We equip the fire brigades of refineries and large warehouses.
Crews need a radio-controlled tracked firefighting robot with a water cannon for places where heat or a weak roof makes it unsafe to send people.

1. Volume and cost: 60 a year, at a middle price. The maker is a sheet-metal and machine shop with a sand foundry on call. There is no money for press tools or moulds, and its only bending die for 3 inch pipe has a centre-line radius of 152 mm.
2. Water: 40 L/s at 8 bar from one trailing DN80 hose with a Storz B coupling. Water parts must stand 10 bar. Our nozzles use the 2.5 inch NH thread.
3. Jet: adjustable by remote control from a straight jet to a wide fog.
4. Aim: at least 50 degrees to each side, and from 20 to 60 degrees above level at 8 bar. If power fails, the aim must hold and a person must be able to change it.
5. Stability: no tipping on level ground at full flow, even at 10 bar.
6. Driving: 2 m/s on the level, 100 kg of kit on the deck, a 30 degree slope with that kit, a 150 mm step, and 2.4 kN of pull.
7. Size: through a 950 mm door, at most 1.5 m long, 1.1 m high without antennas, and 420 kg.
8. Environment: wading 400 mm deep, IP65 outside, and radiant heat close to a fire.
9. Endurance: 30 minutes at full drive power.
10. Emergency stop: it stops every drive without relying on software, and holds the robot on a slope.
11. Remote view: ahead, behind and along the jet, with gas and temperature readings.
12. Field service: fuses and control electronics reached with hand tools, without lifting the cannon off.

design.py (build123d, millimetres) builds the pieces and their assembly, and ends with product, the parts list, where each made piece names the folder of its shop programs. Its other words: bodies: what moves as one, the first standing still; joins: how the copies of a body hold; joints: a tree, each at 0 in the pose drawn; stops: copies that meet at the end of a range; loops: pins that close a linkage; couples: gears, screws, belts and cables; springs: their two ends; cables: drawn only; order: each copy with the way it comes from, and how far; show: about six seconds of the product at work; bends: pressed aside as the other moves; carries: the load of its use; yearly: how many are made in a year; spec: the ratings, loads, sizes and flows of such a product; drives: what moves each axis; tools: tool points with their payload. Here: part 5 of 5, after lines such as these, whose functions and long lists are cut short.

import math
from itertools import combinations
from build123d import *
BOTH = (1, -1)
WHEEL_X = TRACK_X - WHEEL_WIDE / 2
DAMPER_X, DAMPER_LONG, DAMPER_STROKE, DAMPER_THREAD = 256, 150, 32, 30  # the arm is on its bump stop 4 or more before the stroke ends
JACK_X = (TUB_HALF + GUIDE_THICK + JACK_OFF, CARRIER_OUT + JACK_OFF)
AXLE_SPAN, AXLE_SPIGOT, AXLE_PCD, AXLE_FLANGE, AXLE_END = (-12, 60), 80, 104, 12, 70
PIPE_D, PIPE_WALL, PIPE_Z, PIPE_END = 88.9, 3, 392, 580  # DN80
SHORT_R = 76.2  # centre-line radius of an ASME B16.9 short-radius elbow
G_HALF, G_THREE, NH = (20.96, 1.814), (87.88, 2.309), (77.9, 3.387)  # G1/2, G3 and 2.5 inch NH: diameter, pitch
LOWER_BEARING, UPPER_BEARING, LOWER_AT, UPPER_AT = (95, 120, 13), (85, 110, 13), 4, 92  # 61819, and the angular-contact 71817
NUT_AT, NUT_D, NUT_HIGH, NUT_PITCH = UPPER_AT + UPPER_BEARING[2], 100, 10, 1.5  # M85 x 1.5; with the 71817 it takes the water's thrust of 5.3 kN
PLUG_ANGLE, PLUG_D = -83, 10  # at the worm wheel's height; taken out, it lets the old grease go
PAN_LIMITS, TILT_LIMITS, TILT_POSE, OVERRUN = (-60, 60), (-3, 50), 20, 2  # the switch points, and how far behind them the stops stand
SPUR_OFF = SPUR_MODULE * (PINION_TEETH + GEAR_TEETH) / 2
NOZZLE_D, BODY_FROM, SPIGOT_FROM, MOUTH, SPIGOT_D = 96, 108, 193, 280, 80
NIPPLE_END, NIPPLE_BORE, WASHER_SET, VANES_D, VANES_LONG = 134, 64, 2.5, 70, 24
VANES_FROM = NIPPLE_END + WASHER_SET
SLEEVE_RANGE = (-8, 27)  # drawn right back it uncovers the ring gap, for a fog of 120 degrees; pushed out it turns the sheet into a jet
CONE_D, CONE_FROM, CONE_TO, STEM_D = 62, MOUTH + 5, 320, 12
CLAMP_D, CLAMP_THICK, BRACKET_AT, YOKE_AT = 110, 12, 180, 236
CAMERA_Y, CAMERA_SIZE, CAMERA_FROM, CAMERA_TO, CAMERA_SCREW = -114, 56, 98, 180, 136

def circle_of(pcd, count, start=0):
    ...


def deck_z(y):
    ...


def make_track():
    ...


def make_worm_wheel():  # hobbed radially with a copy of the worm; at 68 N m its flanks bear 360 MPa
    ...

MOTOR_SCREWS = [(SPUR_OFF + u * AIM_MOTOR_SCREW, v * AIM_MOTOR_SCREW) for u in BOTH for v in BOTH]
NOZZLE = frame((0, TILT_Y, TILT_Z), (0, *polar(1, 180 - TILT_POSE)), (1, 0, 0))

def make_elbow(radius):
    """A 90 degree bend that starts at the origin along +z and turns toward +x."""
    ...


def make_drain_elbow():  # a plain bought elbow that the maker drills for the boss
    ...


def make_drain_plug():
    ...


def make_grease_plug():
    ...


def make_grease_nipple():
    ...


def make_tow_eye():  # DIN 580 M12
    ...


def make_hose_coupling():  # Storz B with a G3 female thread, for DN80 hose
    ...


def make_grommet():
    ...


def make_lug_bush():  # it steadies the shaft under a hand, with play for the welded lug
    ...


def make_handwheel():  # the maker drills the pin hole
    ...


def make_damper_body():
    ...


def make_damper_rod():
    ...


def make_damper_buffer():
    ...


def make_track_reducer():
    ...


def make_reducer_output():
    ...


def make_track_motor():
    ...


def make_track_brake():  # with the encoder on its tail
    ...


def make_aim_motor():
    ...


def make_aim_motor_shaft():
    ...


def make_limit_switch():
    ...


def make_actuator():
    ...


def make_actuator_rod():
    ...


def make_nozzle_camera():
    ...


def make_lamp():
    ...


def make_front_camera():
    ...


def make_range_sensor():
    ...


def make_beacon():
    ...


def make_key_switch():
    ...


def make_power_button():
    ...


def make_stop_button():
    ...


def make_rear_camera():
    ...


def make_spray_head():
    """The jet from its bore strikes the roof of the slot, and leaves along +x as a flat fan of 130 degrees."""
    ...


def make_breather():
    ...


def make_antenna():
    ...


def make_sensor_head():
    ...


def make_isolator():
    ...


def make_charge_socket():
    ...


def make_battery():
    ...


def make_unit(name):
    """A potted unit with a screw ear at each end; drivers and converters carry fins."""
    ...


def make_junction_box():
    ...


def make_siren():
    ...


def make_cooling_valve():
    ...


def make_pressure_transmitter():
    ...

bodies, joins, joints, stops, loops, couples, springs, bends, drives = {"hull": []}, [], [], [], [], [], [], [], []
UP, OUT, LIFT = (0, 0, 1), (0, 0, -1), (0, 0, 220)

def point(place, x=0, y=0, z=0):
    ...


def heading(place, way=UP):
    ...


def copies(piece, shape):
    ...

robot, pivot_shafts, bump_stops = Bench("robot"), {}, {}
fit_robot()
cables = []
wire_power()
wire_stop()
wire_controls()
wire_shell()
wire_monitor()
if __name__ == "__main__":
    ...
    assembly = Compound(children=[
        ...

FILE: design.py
        *copies("Worm wheel", make_worm_wheel()),  # Worm wheel
        *copies("Lug bush", make_lug_bush()),  # Lug bush
        *copies("Grommet", make_grommet()),  # Grommet
        *copies("Tow eye", make_tow_eye()),  # Tow eye
        *copies("Short elbow", make_elbow(SHORT_R)),  # Short elbow
        *copies("Drain elbow", make_drain_elbow()),  # Drain elbow
        *copies("Grease nipple", make_grease_nipple()),  # Grease nipple
        *copies("Grease plug", make_grease_plug()),  # Grease plug
        *copies("Pivot nipple", make_grease_nipple()),  # Pivot nipple
        *copies("Drain plug", make_drain_plug()),  # Drain plug
        *copies("Hose coupling", make_hose_coupling()),  # Hose coupling
        *copies("Handwheel", make_handwheel()),  # Handwheel
        *copies("Track", make_track()),  # Track
        *copies("Damper body", make_damper_body()),  # Damper body
        *copies("Damper rod", make_damper_rod()),  # Damper rod
        *copies("Damper buffer", make_damper_buffer()),  # Damper buffer
        *copies("Track reducer", make_track_reducer()),  # Track reducer
        *copies("Reducer output", make_reducer_output()),  # Reducer output
        *copies("Track motor", make_track_motor()),  # Track motor
        *copies("Track brake", make_track_brake()),  # Track brake
        *copies("Aim motor", make_aim_motor()),  # Aim motor
        *copies("Aim motor shaft", make_aim_motor_shaft()),  # Aim motor shaft
        *copies("Actuator", make_actuator()),  # Actuator
        *copies("Actuator rod", make_actuator_rod()),  # Actuator rod
        *copies("Limit switch", make_limit_switch()),  # Limit switch
        *copies("Nozzle camera", make_nozzle_camera()),  # Nozzle camera
        *copies("Lamp", make_lamp()),  # Lamp
        *copies("Front camera", make_front_camera()),  # Front camera
        *copies("Range sensor", make_range_sensor()),  # Range sensor
        *copies("Beacon", make_beacon()),  # Beacon
        *copies("Key switch", make_key_switch()),  # Key switch
        *copies("Power button", make_power_button()),  # Power button
        *copies("Stop button", make_stop_button()),  # Stop button
        *copies("Rear camera", make_rear_camera()),  # Rear camera
        *copies("Spray head", make_spray_head()),  # Spray head
        *copies("Breather", make_breather()),  # Breather
        *copies("Antenna", make_antenna()),  # Antenna
        *copies("Sensor head", make_sensor_head()),  # Sensor head
        *copies("Charge socket", make_charge_socket()),  # Charge socket
        *copies("Junction box", make_junction_box()),  # Junction box
        *copies("Isolator", make_isolator()),  # Isolator
        *copies("Siren", make_siren()),  # Siren
        *copies("Cooling valve", make_cooling_valve()),  # Cooling valve
        *copies("Pressure transmitter", make_pressure_transmitter()),  # Pressure transmitter
        *copies("Battery", make_battery()),  # Battery
        *copies("Motor driver", make_unit("Motor driver")),  # Motor driver
        *copies("Contactor", make_unit("Contactor")),  # Contactor
        *copies("Safety relay", make_unit("Safety relay")),  # Safety relay
        *copies("Main fuse", make_unit("Main fuse")),  # Main fuse
        *copies("Charge fuse", make_unit("Charge fuse")),  # Charge fuse
        *copies("Converter 24 V", make_unit("Converter 24 V")),  # Converter 24 V
        *copies("Converter 12 V", make_unit("Converter 12 V")),  # Converter 12 V
        *copies("Command radio", make_unit("Command radio")),  # Command radio
        *copies("Video radio", make_unit("Video radio")),  # Video radio
    ])

S235, S355, DC01, SS304, EPDM = "mild steel S235", "structural steel S355", "steel DC01", "stainless steel 304", "rubber EPDM"
AL6061, AL5052, CRMO = "aluminium 6061-T6", "aluminium 5052-H32", "alloy steel 42CrMo4"
RED, DARK, CHARCOAL, BLACK, GREY = "#e8082a paint", "#454144 paint", "#2a2a2c paint", "#141416 paint", "#6a6a6e paint"
BLACK_ANODISED, DARK_ANODISED, GREY_ANODISED = "#141416 anodised", "#2e2e32 anodised", "#6a6a6e anodised"
BRIGHT, ZINC, RUBBER = "stainless steel", "zinc steel", "black rubber"
TRACK_DRIVE = "brushless gear motor 48 V 1.8 kW with right-angle reducer 25:1, spring-applied 16 N m brake 24 V 30 W, and encoder"
AIM_DRIVE = "sealed planetary gear motor 24 V 2.5 A, 1.7 N m at 220 rpm, with 24 V encoder"
DAMPER = "coil-over oil damper 150 x 32 with eyes of 16 and its bump buffer"
SLEEVE_DRIVE = "linear actuator 24 V 20 W, 500 N, stroke 35, with end switches"


def made(folder, material, finish, **more):
    return {"folder": folder, "material": material, "finish": finish, **more}


def bought(sold_as, finish, material, grams, **more):
    return {"bought": sold_as, "finish": finish, "material": material, "grams": grams, **more}


def thread(male, d, pitch, start, end, at=(0, 0)):
    return {"male": male, "d": d, "pitch": pitch, "from": [*at, start], "to": [*at, end]}


def cross_thread(d, pitch, z, start, end):
    return {"male": False, "d": d, "pitch": pitch, "from": [start, 0, z], "to": [end, 0, z]}


product = {
    "name": "Tracked firefighting robot",
    "yearly": 60,
    "pieces": {
        "Tub floor": made("tub_floor", S235, DARK),
        "Tub side": made("tub_side", S235, DARK),
        "Tub rim": made("tub_rim", S235, DARK),
        "Rib": made("rib", S235, DARK),
        "Nose plate": made("nose_plate", SS304, BRIGHT),
        "Tow boss": made("tow_boss", S235, DARK),
        "Pivot block": made("pivot_block", S355, DARK),
        "Lid": made("lid", S235, DARK),
        "Coaming": made("coaming", S235, DARK),
        "Hatch gasket": made("hatch_gasket", EPDM, RUBBER),
        "Hatch": made("hatch", S235, DARK),
        "Board coaming": made("board_coaming", S235, DARK),
        "Board gasket": made("board_gasket", EPDM, RUBBER),
        "Board hatch": made("board_hatch", S235, DARK),
        "Siren pad": made("siren_pad", S235, DARK),
        "Front post": made("front_post", S235, DARK),
        "Rear post": made("rear_post", S235, DARK),
        "Tray": made("tray", AL5052, "aluminium"),
        "Board shelf": made("board_shelf", AL5052, "aluminium"),
        "Control board": made("control_board", "FR4", "green plastic"),
        "Cross shaft": made("cross_shaft", S355, BLACK),
        "Pivot axle": made("pivot_axle", CRMO, "blackened steel"),
        "Pivot collar": made("pivot_collar", "stainless steel 303", BRIGHT),
        "Stub axle": made("stub_axle", CRMO, BLACK),
        "Bogie axle": made("bogie_axle", CRMO, BLACK),
        "Roller axle": made("roller_axle", S355, ZINC),
        "Bogie pin": made("bogie_pin", CRMO, BLACK),
        "Upper stud": made("upper_stud", S355, BLACK),
        "Lower stud": made("lower_stud", S355, BLACK),
        "Bump stop": made("bump_stop", S355, DARK),
        "Arm sleeve": made("arm_sleeve", S355, BLACK),
        "Front arm": made("front_arm", S355, BLACK),
        "Bogie arm": made("bogie_arm", S355, BLACK),
        "Rear arm": made("rear_arm", S355, BLACK),
        "Bogie beam": made("bogie_beam", S355, BLACK),
        "Damper spring": made("damper_spring", "spring steel", BLACK),
        "Recoil spring": made("recoil_spring", "spring steel", BLACK),
        "Spring ring": made("spring_ring", AL6061, BLACK_ANODISED),
        "Road wheel": made("road_wheel", AL6061, DARK_ANODISED),
        "Wheel spacer": made("wheel_spacer", AL6061, "aluminium"),
        "Roller spacer": made("roller_spacer", AL6061, "aluminium"),
        "Hub cap": made("hub_cap", AL6061, GREY_ANODISED),
        "Top roller": made("top_roller", AL6061, DARK_ANODISED),
        "Idler": made("idler", AL6061, BLACK_ANODISED),
        "Idler axle": made("idler_axle", CRMO, ZINC, threads=[cross_thread(8, 1.25, x - WHEEL_X, -10, 10) for x in JACK_X]),
        "Idler spacer": made("idler_spacer", AL6061, BLACK_ANODISED),
        "Skirt spacer": made("skirt_spacer", AL6061, BLACK_ANODISED),
        "Skirt peg": made("skirt_peg", S235, DARK),
        "Idler guide": made("idler_guide", S235, DARK),
        "Jack stop": made("jack_stop", S235, BLACK),
        "Carrier plate": made("carrier_plate", S355, BLACK),
        "Skirt": made("skirt", S235, DARK),
        "Skirt rim": made("skirt_rim", S235, DARK),
        "Skirt flash": made("skirt_flash", DC01, RED),
        "Sprocket": made("sprocket", "wear steel 450 HB", BLACK),
        "Sprocket hub": made("sprocket_hub", "steel C45", "blackened steel"),
        "End washer": made("end_washer", "steel C45", ZINC),
        "Drive shaft": made("drive_shaft", CRMO, "steel"),
        "Axle housing": made("axle_housing", S355, BLACK),
        "Left side": made("left_side", DC01, RED),
        "Right side": made("right_side", DC01, RED),
        "Left strip": made("left_strip", DC01, CHARCOAL),
        "Right strip": made("right_strip", DC01, CHARCOAL),
        "Bonnet": made("bonnet", DC01, RED),
        "Bonnet hook": made("bonnet_hook", S235, RED),
        "Deck": made("deck", DC01, RED),
        "Deck tab": made("deck_tab", S235, RED),
        "Left panel": made("left_panel", DC01, DARK),
        "Right panel": made("right_panel", DC01, DARK),
        "Rear plate": made("rear_plate", DC01, RED),
        "Shell pad": made("shell_pad", S235, DARK),
        "Shell foot": made("shell_foot", S235, RED),
        "Surround": made("surround", DC01, DARK),
        "Fascia": made("fascia", DC01, RED),
        "Lamp carrier": made("lamp_carrier", DC01, BLACK),
        "Tower front": made("tower_front", DC01, RED),
        "Tower back": made("tower_back", DC01, RED),
        "Tower left": made("tower_left", DC01, RED),
        "Tower right": made("tower_right", DC01, RED),
        "Tower shield": made("tower_shield", DC01, DARK),
        "Head boss": made("head_boss", S235, CHARCOAL),
        "Feed pipe": made("feed_pipe", SS304, BRIGHT),
        "Hose nipple": made("hose_nipple", SS304, BRIGHT),
        "Pipe boss": made("pipe_boss", SS304, RED),
        "Bridge": made("bridge", SS304, BRIGHT),
        "Pipe foot": made("pipe_foot", SS304, BRIGHT),
        "Flange gasket": made("flange_gasket", EPDM, RUBBER),
        "Riser flange": made("riser_flange", SS304, RED),
        "Riser": made("riser", SS304, RED),
        "Spindle": made("spindle", SS304, RED, threads=[thread(True, UPPER_BEARING[0], NUT_PITCH, NUT_AT + 2.5, NUT_AT + NUT_HIGH + 1)]),
        "Spindle nut": made("spindle_nut", "brass C360", "brass", threads=[thread(False, UPPER_BEARING[0], NUT_PITCH, 0, NUT_HIGH)]),
        "Pan stop": made("pan_stop", SS304, BRIGHT),
        "Tilt stop": made("tilt_stop", SS304, BRIGHT),
        "Swivel housing": made("swivel_housing", "aluminium A356", RED),
        "Top ring": made("top_ring", SS304, RED),
        "Tilt ring": made("tilt_ring", SS304, RED),
        "Worm": made("worm", "stainless steel 303", BRIGHT),
        "Worm cap": made("worm_cap", AL6061, RED),
        "Gear plate": made("gear_plate", AL6061, RED),
        "Gear cover": made("gear_cover", AL6061, RED),
        "Spur gear": made("spur_gear", "steel C45", "steel"),
        "Pinion": made("pinion", "steel C45", "steel"),
        "Extension shaft": made("extension_shaft", "stainless steel 303", BRIGHT),
        "Shaft lug": made("shaft_lug", SS304, RED),
        "Sweep elbow": made("sweep_elbow", SS304, RED),
        "Outlet nipple": made("outlet_nipple", SS304, RED, threads=[thread(True, *NH, BODY_FROM + 7, NIPPLE_END)]),
        "Nozzle washer": made("nozzle_washer", EPDM, RUBBER),
        "Swivel nut": made("swivel_nut", AL6061, BLACK_ANODISED, threads=[thread(False, *NH, BODY_FROM, VANES_FROM - 8)]),
        "Nozzle body": made("nozzle_body", AL6061, BLACK_ANODISED),
        "Straightener": made("straightener", AL6061, BLACK_ANODISED, threads=[thread(False, 10, 1.5, 0, VANES_LONG)]),
        "Stem": made("stem", SS304, BRIGHT, threads=[thread(True, 10, 1.5, VANES_FROM + 2, VANES_FROM + VANES_LONG - 3)]),
        "Cone": made("cone", AL6061, DARK_ANODISED),
        "Nozzle sleeve": made("nozzle_sleeve", AL6061, BLACK_ANODISED),
        "Front ring": made("front_ring", AL6061, "aluminium"),
        "Actuator bracket": made("actuator_bracket", AL6061, DARK_ANODISED),
        "Sleeve yoke": made("sleeve_yoke", AL6061, DARK_ANODISED),
        "Camera block": made("camera_block", AL6061, "aluminium"),
        "Camera hood": made("camera_hood", AL5052, BLACK),
        "Cap screw M3x6": {"bought": "ISO4762 M3x6", "finish": BRIGHT},
        "Cap screw M4x6": {"bought": "ISO4762 M4x6", "finish": BRIGHT},
        "Cap screw M4x8": {"bought": "ISO4762 M4x8", "finish": BRIGHT},
        "Cap screw M4x35": {"bought": "ISO4762 M4x35", "finish": BRIGHT},
        "Cap screw M5x10": {"bought": "ISO4762 M5x10", "finish": BRIGHT},
        "Cap screw M5x16": {"bought": "ISO4762 M5x16", "finish": BRIGHT},
        "Cap screw M5x25": {"bought": "ISO4762 M5x25", "finish": BRIGHT},
        "Cap screw M5x30": {"bought": "ISO4762 M5x30", "finish": BRIGHT},
        "Cap screw M6x10": {"bought": "ISO4762 M6x10", "finish": BRIGHT},
        "Cap screw M6x12": {"bought": "ISO4762 M6x12", "finish": BRIGHT},
        "Cap screw M8x20": {"bought": "ISO4762 M8x20", "finish": BRIGHT},
        "Cap screw M8x35": {"bought": "ISO4762 M8x35", "finish": BRIGHT},
        "Cap screw M10x20": {"bought": "ISO4762 M10x20", "finish": RED},
        "Cap screw M10x35": {"bought": "ISO4762 M10x35", "finish": BRIGHT},
        "Button screw M4x8": {"bought": "ISO7380 M4x8", "finish": BRIGHT},
        "Button screw M4x10": {"bought": "ISO7380 M4x10", "finish": BRIGHT},
        "Button screw M5x8": {"bought": "ISO7380 M5x8", "finish": BRIGHT},
        "Button screw M5x12": {"bought": "ISO7380 M5x12", "finish": BRIGHT},
        "Black screw M5x35": {"bought": "ISO7380 M5x35", "finish": "blackened steel"},
        "Countersunk screw M4x16": {"bought": "ISO10642 M4x16"},
        "Countersunk screw M5x20": {"bought": "ISO10642 M5x20"},
        "Countersunk screw M3x12": {"bought": "ISO10642 M3x12", "finish": "blackened steel"},
        "Hex bolt M8x25": {"bought": "ISO4017 M8x25"},
        "Hex bolt M8x90": {"bought": "ISO4017 M8x90"},
        "Hex bolt M12x35": {"bought": "ISO4017 M12x35"},
        "Hex bolt M6x25": {"bought": "ISO4017 M6x25", "finish": RED},
        "Set screw M4x8": {"bought": "ISO4026 M4x8"},
        "Nut M4": {"bought": "ISO4032 M4"},
        "Nut M8": {"bought": "ISO4032 M8"},
        "Lock nut M8": {"bought": "ISO7040 M8"},
        "Lock nut M12": {"bought": "ISO7040 M12"},
        "Lock nut M16": {"bought": "ISO7040 M16"},
        "Thin nut M12": {"bought": "ISO4035 M12x1.5"},
        "Thin nut M16": {"bought": "ISO4035 M16x1.5"},
        "Lock nut M20": bought("panel lock nut M20x1.5", BRIGHT, SS304, 15, threads=[thread(False, 20, 1.5, 0, 6)]),
        "Lock nut M24": bought("panel lock nut M24x1.5", BRIGHT, SS304, 15, threads=[thread(False, 24, 1.5, 0, 6)]),
        "Lock nut M25": bought("panel lock nut M25x1.5", BRIGHT, SS304, 15, threads=[thread(False, 25, 1.5, 0, 6)]),
        "Standoff M3x12": {"bought": "STANDOFF M3x12"},
        "Gland M12": {"bought": "GLAND M12"},
        "Washer M12": {"bought": "ISO7089 M12"},
        "Washer M16": {"bought": "ISO7089 M16"},
        "Large washer M6": bought("large washer ISO 7093 M6", BRIGHT, SS304, 2.8),
        "Thrust washer": bought("stainless thrust washer 25 x 42 x 1", BRIGHT, "stainless steel 420", 7),
        "Pivot ring": bought("inner ring 25 x 30 x 38.5, stainless, hardened and ground", BRIGHT, "stainless steel 420", 64),
        "O-ring 124x3": {"bought": "ORING 124x3"},
        "O-ring 77x3": {"bought": "ORING 77x3"},
        "O-ring 74x3": {"bought": "ORING 74x3"},
        "Guide ring": bought("split piston guide ring 80 x 77 x 6, filled PTFE", "white plastic", "PTFE", 5, flexible=True),
        "Inner ring 6204": bought("sealed ball bearing 6204-2RS C3", BRIGHT, "bearing steel 100Cr6", 38),
        "Outer ring 6204": bought("sealed ball bearing 6204-2RS C3", BRIGHT, "bearing steel 100Cr6", 68),
        "Inner ring 6002": bought("sealed ball bearing 6002-2RS C3", BRIGHT, "bearing steel 100Cr6", 11),
        "Outer ring 6002": bought("sealed ball bearing 6002-2RS C3", BRIGHT, "bearing steel 100Cr6", 19),
        "Inner ring 6007": bought("sealed ball bearing 6007-2RS C3", BRIGHT, "bearing steel 100Cr6", 55),
        "Outer ring 6007": bought("sealed ball bearing 6007-2RS C3", BRIGHT, "bearing steel 100Cr6", 100),
        "Inner ring 61819": bought("sealed ball bearing 61819-2RS", BRIGHT, "stainless steel 420", 120),
        "Outer ring 61819": bought("sealed ball bearing 61819-2RS", BRIGHT, "stainless steel 420", 180),
        "Inner ring 71817": bought("angular-contact ball bearing 71817 AC, 25 degrees", BRIGHT, "bearing steel 100Cr6", 110),
        "Outer ring 71817": bought("angular-contact ball bearing 71817 AC, 25 degrees", BRIGHT, "bearing steel 100Cr6", 160),
        "Spring pin 4x24": bought("slotted spring pin ISO 8752 4x24", BRIGHT, "stainless spring steel 301", 1.5),
        "Spring pin 3x26": bought("slotted spring pin ISO 8752 3x26", BRIGHT, "stainless spring steel 301", 0.9),
        "Spring pin 3x14": bought("slotted spring pin ISO 8752 3x14", BRIGHT, "stainless spring steel 301", 0.5),
        "Weld stud M4x8": bought("weld stud ISO 13918 PT M4x8", "steel", S235, 0.8, threads=[thread(True, 4, 0.7, 1, 8)]),
        "Sensor nut M12": bought("sensor lock nut M12x1", BRIGHT, SS304, 4, threads=[thread(False, 12, 1, 0, 4)]),
        "Lock washer M8": bought("wedge-lock washer pair M8", BRIGHT, SS304, 1.4),
        "Lock washer M12": bought("wedge-lock washer pair M12", BRIGHT, SS304, 2.9),
        "Bonded seal M6": bought("bonded seal washer M6, stainless with an NBR lip", BRIGHT, SS304, 0.4),
        "Bonded seal M10": bought("bonded seal washer M10, stainless with an NBR lip", BRIGHT, SS304, 1.1),
        "Lid seal": bought("O-ring cord 5 mm, EPDM 50 Shore, vulcanised to a loop", RUBBER, EPDM, 63),
        "Circlip 20": bought("circlip DIN 471 20", BRIGHT, "stainless spring steel 301", 1.3, flexible=True),
        "Circlip 25": bought("circlip DIN 471 25", BRIGHT, "stainless spring steel 301", 2, flexible=True),
        "Circlip 35": bought("circlip DIN 471 35", BRIGHT, "stainless spring steel 301", 4, flexible=True),
        "Snap ring 85": bought("circlip, plain snap ring for a 85 bore", BRIGHT, "stainless spring steel 301", 13, flexible=True),
        "Circlip 88": bought("circlip, plain snap ring for a 88 shaft", BRIGHT, "stainless spring steel 301", 14, flexible=True),
        "Key 6x6x28": bought("parallel key DIN 6885 A 6x6x28", "steel", "steel C45", 8),
        "Key 8x7x63": bought("parallel key DIN 6885 A 8x7x63", "steel", "steel C45", 27),
        "Key 8x7x36": bought("parallel key DIN 6885 A 8x7x36", "steel", "steel C45", 15),
        "Arm bush": bought("wrapped bronze bush 30 x 34 x 30 with grease holes", "bronze", "phosphor bronze", 48),
        "Pivot seal": bought("lip seal 30 x 37 x 4, NBR", RUBBER, "rubber NBR", 2),
        "Wheel seal": bought("double lip shaft seal 28 x 47 x 7, NBR", RUBBER, "rubber NBR", 12),
        "Axle seal": bought("double lip shaft seal 35 x 62 x 7, NBR", RUBBER, "rubber NBR", 22),
        "Worm seal": bought("lip shaft seal 10 x 19 x 6, NBR", RUBBER, "rubber NBR", 3),
        "Worm wheel": bought("throated worm wheel, module 2, 54 teeth, CuSn12, from the gear cutter with bore 88 and keyway", "bronze", "phosphor bronze", 520),
        "Lug bush": bought("flanged plain bush 16 x 19", "black plastic", "acetal (POM)", 3),
        "Grommet": bought("cable grommet 21 x 26", RUBBER, EPDM, 4),
        "Tow eye": bought("eye bolt DIN 580 M12", ZINC, "steel C45", 180, threads=[thread(True, 12, 1.75, 0, -20)]),
        "Short elbow": bought("butt-weld elbow ASME B16.9 NPS 3 schedule 10S, short radius, 88.9 x 3, R 76", RED, SS304, 760),
        "Drain elbow": bought("butt-weld elbow 88.9 x 3, R 76, with a 25 mm branch hole", RED, SS304, 745),
        "Grease plug": bought("hex-head screw plug M10 x 1.5, stainless, with 6 of thread", RED, SS304, 10, threads=[thread(True, PLUG_D, 1.5, 0, -6)]),
        "Grease nipple": bought("grease nipple DIN 71412 A M6", RED, SS304, 2, threads=[thread(True, 6, 1, 0, -5.5)]),
        "Pivot nipple": bought("grease nipple DIN 71412 A M6", BRIGHT, SS304, 2, threads=[thread(True, 6, 1, 0, -5.5)]),
        "Drain plug": bought("hexagon plug G1/2 with a captive seal ring", RED, SS304, 70, threads=[thread(True, *G_HALF, 0, -14)]),
        "Hose coupling": bought("Storz B hose coupling, G3 female, with its gaskets", "aluminium", AL6061, 750, threads=[thread(False, *G_THREE, 0, 25)]),
        "Handwheel": bought("phenolic handwheel 125 with folding handle", "#242426 plastic", "bakelite", 260),
        "Track": bought("rubber track belt 148 x 76 x 35 with steel cores and aramid cord, moulded to order", "#5c5558 rubber", "rubber CR", 14500),
        "Damper body": bought(DAMPER, BLACK, "steel C45", 300, threads=[thread(True, DAMPER_THREAD, 1.5, 100, 135)]),
        "Damper rod": bought(DAMPER, "chrome", "steel C45", 130),
        "Damper buffer": bought(DAMPER, RUBBER, "rubber NR", 12),
        "Track reducer": bought(TRACK_DRIVE, "#9aa0a6 paint", AL6061, 7200, threads=[thread(False, 10, 1.5, 0, -20, at) for at in circle_of(AXLE_PCD, 4, 45)]),
        "Reducer output": bought(TRACK_DRIVE, "steel", "steel C45", 650),
        "Track motor": bought(TRACK_DRIVE, BLACK, AL6061, 7400),
        "Track brake": bought(TRACK_DRIVE, GREY, AL6061, 1900),
        "Aim motor": bought(AIM_DRIVE, CHARCOAL, AL6061, 850, threads=[thread(False, 4, 0.7, 0, -10, (u - SPUR_OFF, v)) for u, v in MOTOR_SCREWS]),
        "Aim motor shaft": bought(AIM_DRIVE, "steel", "steel C45", 20),
        "Actuator": bought(SLEEVE_DRIVE, "#d4d6d8 paint", AL6061, 780, threads=[thread(True, 20, 1.5, BRACKET_AT + CLAMP_THICK, BRACKET_AT + CLAMP_THICK + 9)]),
        "Actuator rod": bought(SLEEVE_DRIVE, BRIGHT, SS304, 110, threads=[thread(True, 8, 1.25, YOKE_AT, YOKE_AT + CLAMP_THICK + 11)]),
        "Limit switch": bought("inductive proximity switch M12 with plug, 4 mm range, 24 V 0.2 W", "black plastic", "PBT-GF30", 45, threads=[thread(True, 12, 1, 0, 18)]),
        "Nozzle camera": bought("waterproof camera 12 V 3 W", "aluminium", AL6061, 320, threads=[cross_thread(4, 0.7, CAMERA_SCREW, s * CAMERA_SIZE / 2, s * (CAMERA_SIZE / 2 - 8)) for s in BOTH]),
        "Lamp": bought("sealed LED lamp 24 V 10 W", "#e8e8ec paint", AL6061, 190, threads=[thread(True, 12, 1.5, 0, -14)]),
        "Front camera": bought("waterproof camera 12 V 2 W", "chrome", AL6061, 120, threads=[thread(True, 12, 1.5, 0, -14)]),
        "Range sensor": bought("ultrasonic range sensor 24 V 1 W, RS-485, IP67", "white plastic", "PBT-GF30", 80, threads=[thread(True, 12, 1.5, 0, -14)]),
        "Beacon": bought("LED alarm beacon 24 V 2 W", "#b00820 plastic", "PC", 45, threads=[thread(True, 16, 1.5, 0, -14)]),
        "Key switch": bought("key switch 48 V 5 A", "black plastic", "PA6-GF30", 50, threads=[thread(True, 16, 1.5, 0, -32)]),
        "Power button": bought("sealed latching push button 24 V 1 A", "black plastic", "PA6-GF30", 15, threads=[thread(True, 12, 1.5, 0, -22)]),
        "Stop button": bought("latching emergency stop button 48 V 5 A, two break contacts, with plug", "red plastic", "PA6-GF30", 45, threads=[thread(True, 16, 1.5, 0, -34)]),
        "Rear camera": bought("waterproof wide-angle camera 12 V 2 W", "black plastic", AL6061, 60, threads=[thread(True, 12, 1.5, 0, -14)]),
        "Spray head": bought("bulkhead deflector spray nozzle M8, flat fan of 130 degrees, 8 L/min", BRIGHT, SS304, 15, threads=[thread(True, 8, 1.25, 0, -20)]),
        "Breather": bought("membrane breather M24, IP67, with burst relief and panel gasket", "black plastic", "PA6-GF30", 20, threads=[thread(True, 24, 1.5, 0, -12)]),
        "Antenna": bought("whip antenna with two loading coils, bulkhead mount", "#8c8c90 paint", SS304, 95, threads=[thread(True, 12, 1.5, 0, -14)]),
        "Sensor head": bought("six-gas and infrared temperature sensor head 24 V 3 W, RS-485", "#46464a plastic", "PA6-GF30", 380, threads=[thread(True, 16, 1.5, 0, -14)]),
        "Charge socket": bought("charging socket 60 V 20 A, IP67, with cap and panel gasket", "black plastic", "PA6-GF30", 60, threads=[thread(True, 24, 1.5, 0, -34)]),
        "Junction box": bought("junction box IP67 with terminals, a keyed socket for each lead, and neck gasket", "grey plastic", "PC", 420, threads=[thread(True, 25, 1.5, 0, -11)]),
        "Isolator": bought("battery isolator switch 48 V 200 A, IP67, with panel gasket", "red plastic", "PA6-GF30", 190, threads=[thread(True, 24, 1.5, 0, 14)]),
        "Siren": bought("siren 24 V 10 W, IP67", "black plastic", "ABS", 260),
        "Cooling valve": bought("solenoid valve G1/2, 24 V 8 W, 16 bar, IP67, with seal ring and twin push-in outlet", "brass", "brass CW617N", 380, threads=[thread(True, *G_HALF, 0, -14)]),
        "Pressure transmitter": bought("pressure transmitter G1/2, 0 to 16 bar, 24 V 0.5 W, RS-485, IP67, with seal ring", BRIGHT, SS304, 150, threads=[thread(True, *G_HALF, 0, -14)]),
        "Battery": bought("lithium battery pack 48 V 60 Ah with protection circuit and thermistor, steel case", "#2a4f8f paint", DC01, 27000),
        "Motor driver": bought("brushless motor driver 48 V 80 A peak, 100 V bridge, CAN, with field weakening and two-channel safe torque off", "aluminium", AL6061, 950),
        "Contactor": bought("contactor 48 V 200 A with precharge, coil 24 V", "black plastic", AL6061, 350),
        "Safety relay": bought("safety relay 24 V 2 W, two cross-monitored channels, four force-guided contacts 6 A", "yellow plastic", "PC", 190),
        "Main fuse": bought("slow fuse 150 A 80 V in its holder", "#c8781e plastic", AL6061, 110),
        "Charge fuse": bought("fuse 25 A 80 V with a blocking diode, in its holder", "#c8781e plastic", AL6061, 70),
        "Converter 24 V": bought("DC converter 48 V to 24 V 15 A, with input fuse and remote enable", "aluminium", AL6061, 320),
        "Converter 12 V": bought("DC converter 48 V to 12 V 5 A, with input fuse and remote enable", "aluminium", AL6061, 140),
        "Command radio": bought("command radio 12 V 3 W, with two safety-rated stop contacts that open when the link is lost and latch until reset by radio", "#30343a paint", AL6061, 120),
        "Video radio": bought("three-channel video encoder and radio 12 V 10 W", "#30343a paint", AL6061, 190),
    },
    "bodies": bodies,
    "joins": joins,
    "joints": sorted(joints, key=lambda joint: joint["name"] not in ("pan", "tilt")),
    "stops": stops,
    "loops": loops,
    "couples": couples,
    "springs": springs,
    "bends": bends,
    "drives": drives,
    "tools": [{"on": "Cone-1", "at": point(NOZZLE, z=CONE_TO), "payload_kg": 0}, {"on": "Deck-1", "at": [0, 0, deck_z(0)], "payload_kg": 100}],
    # Supply rails
    #   48 V: 60 Ah lithium pack, 150 A slow fuse, 200 A isolator and contactor; 90 A at full power, 160 A for seconds; 25 mm2 leads.
    #   Charging: 20 A socket, then a 25 A fuse and a blocking diode at the pack, so that the socket and its lead are dead without a charger.
    #   24 V: fused converter behind the isolator, 15 A, to the control board.  12 V: fused converter, 5 A, to both radios; the video radio feeds the cameras.
    #   Both converters run only while key and power button, in series, ground their enable line: lights lead, board, supply lead, link. Off, they draw 1 mA.
    #   24 V branches, each fused on the board: monitor drives 7 A; track brakes 4 A; lamps, alarm and valve 3 A; stop loop 1 A;
    #   sensors, limit switches and encoders, each self-resetting.  5 V and 3.3 V, 0.3 A, stay on the board.
    # Loads, drivers and leads
    #   Track motors, 45 A and 80 A peak: one motor driver each, three 6 mm2 silicone cores in an orange sleeve; their encoders: the same driver, a grey lead.
    #   Track brakes, 24 V 1.25 A each: board output behind a contact of the safety relay, one grey lead each; the drivers can't feed them.
    #   Motor drivers: CAN from the control board, looped from the right one to the left.  Contactor coil: board output behind another contact of the safety relay.
    #   Pan and tilt motors, 2.5 A, and sleeve actuator, 1 A: three 6 A bridges behind the board's stop relay, 16-core monitor lead, junction box, one sleeved lead each.
    #   Their 24 V encoders, and the limit switches that plug into the motors: board inputs behind 33k, in the same leads.  Each axis homes at low current, toward its lower stop.
    #   Lamps, beacons with siren, cooling valve: board outputs; range sensor, sensor head, pressure transmitter: RS-485; all by the 10-core lights lead and the junction box.
    #   Stop button: two channels in a yellow lead of their own to the safety relay, in series with the command radio's two stop contacts, which have another.
    #   Without the controller, either stop breaks the brakes' supply, the coils of contactor
    #   and stop relay, and both torque-off channels of the drivers: the brakes fall in, all five drives go dead, and the worms hold the aim.
    #   A rolling motor then gives its driver 58 V at most.  Key or power button take the 24 V from all of these, to the same end.
    #   Overturn guard: from water pressure, pan and the board's tilt sensor it raises the jet's lower limit beforehand, to keep the weight's moment 1.5 times the jet's.
    #   Three cameras: junction box, then the black video lead to the video radio.  Antennas: coax through the glands in the lid.  No fans.
    "cables": cables,
    # Screws and spindle nuts without a lock nut or lock washer are set in medium threadlocker, and the faces of the gear cases in liquid gasket.
    "order": robot.steps,
    "show": [
        {"light": True, "seconds": 0.5},
        {"move": {"left track": 480, "right track": 480}, "seconds": 1.5},
        {"move": {"pan": 40, "tilt": 40, "sleeve": SLEEVE_RANGE[0]}, "seconds": 1.5},
        {"move": {"sleeve": SLEEVE_RANGE[1]}, "seconds": 1},
        {"move": {"pan": -40, "tilt": TILT_LIMITS[0]}, "seconds": 2},
    ],
    "carries": [{"on": ["Deck-1"], "newtons": 1000}],
    "spec": {
        "grams": 370000, "size": [837, 1286, None], "volts": 48, "watts": 3600, "ip": 65,  # the top; the tub is sealed for IP67
        "flows": [  # up to the nozzle, and out by the ring gap of 7 mm and 1230 mm2 that passes 40 L/s at 8 bar
            {"of": "water", "bar": 10, "in": [0, PIPE_END + 70, PIPE_Z], "out": point(NOZZLE, z=BODY_FROM - 10), "bore": 60},
            {"of": "water", "bar": 10, "in": [0, PIPE_END + 70, PIPE_Z], "out": point(NOZZLE, y=(CONE_D + SPIGOT_D) / 4, z=CONE_FROM + 3), "bore": 7},
        ],
        "loads": [
            {"on": "Nozzle body-1", "newtons": 1600, "way": heading(NOZZLE, OUT)},  # recoil of 40 L/s at 8 bar
            *({"on": f"Tow eye-{k}", "newtons": 1200, "way": [0, 1, 0]} for k in (1, 2)),
            *({"in": copy, "bar": 10} for copy in ("Feed pipe-1", "Riser-1", "Spindle-1", "Top ring-1", "Sweep elbow-1", "Nozzle body-1")),
        ],
        "mates": [["Hose nipple-1", "G3"]],
    },
}
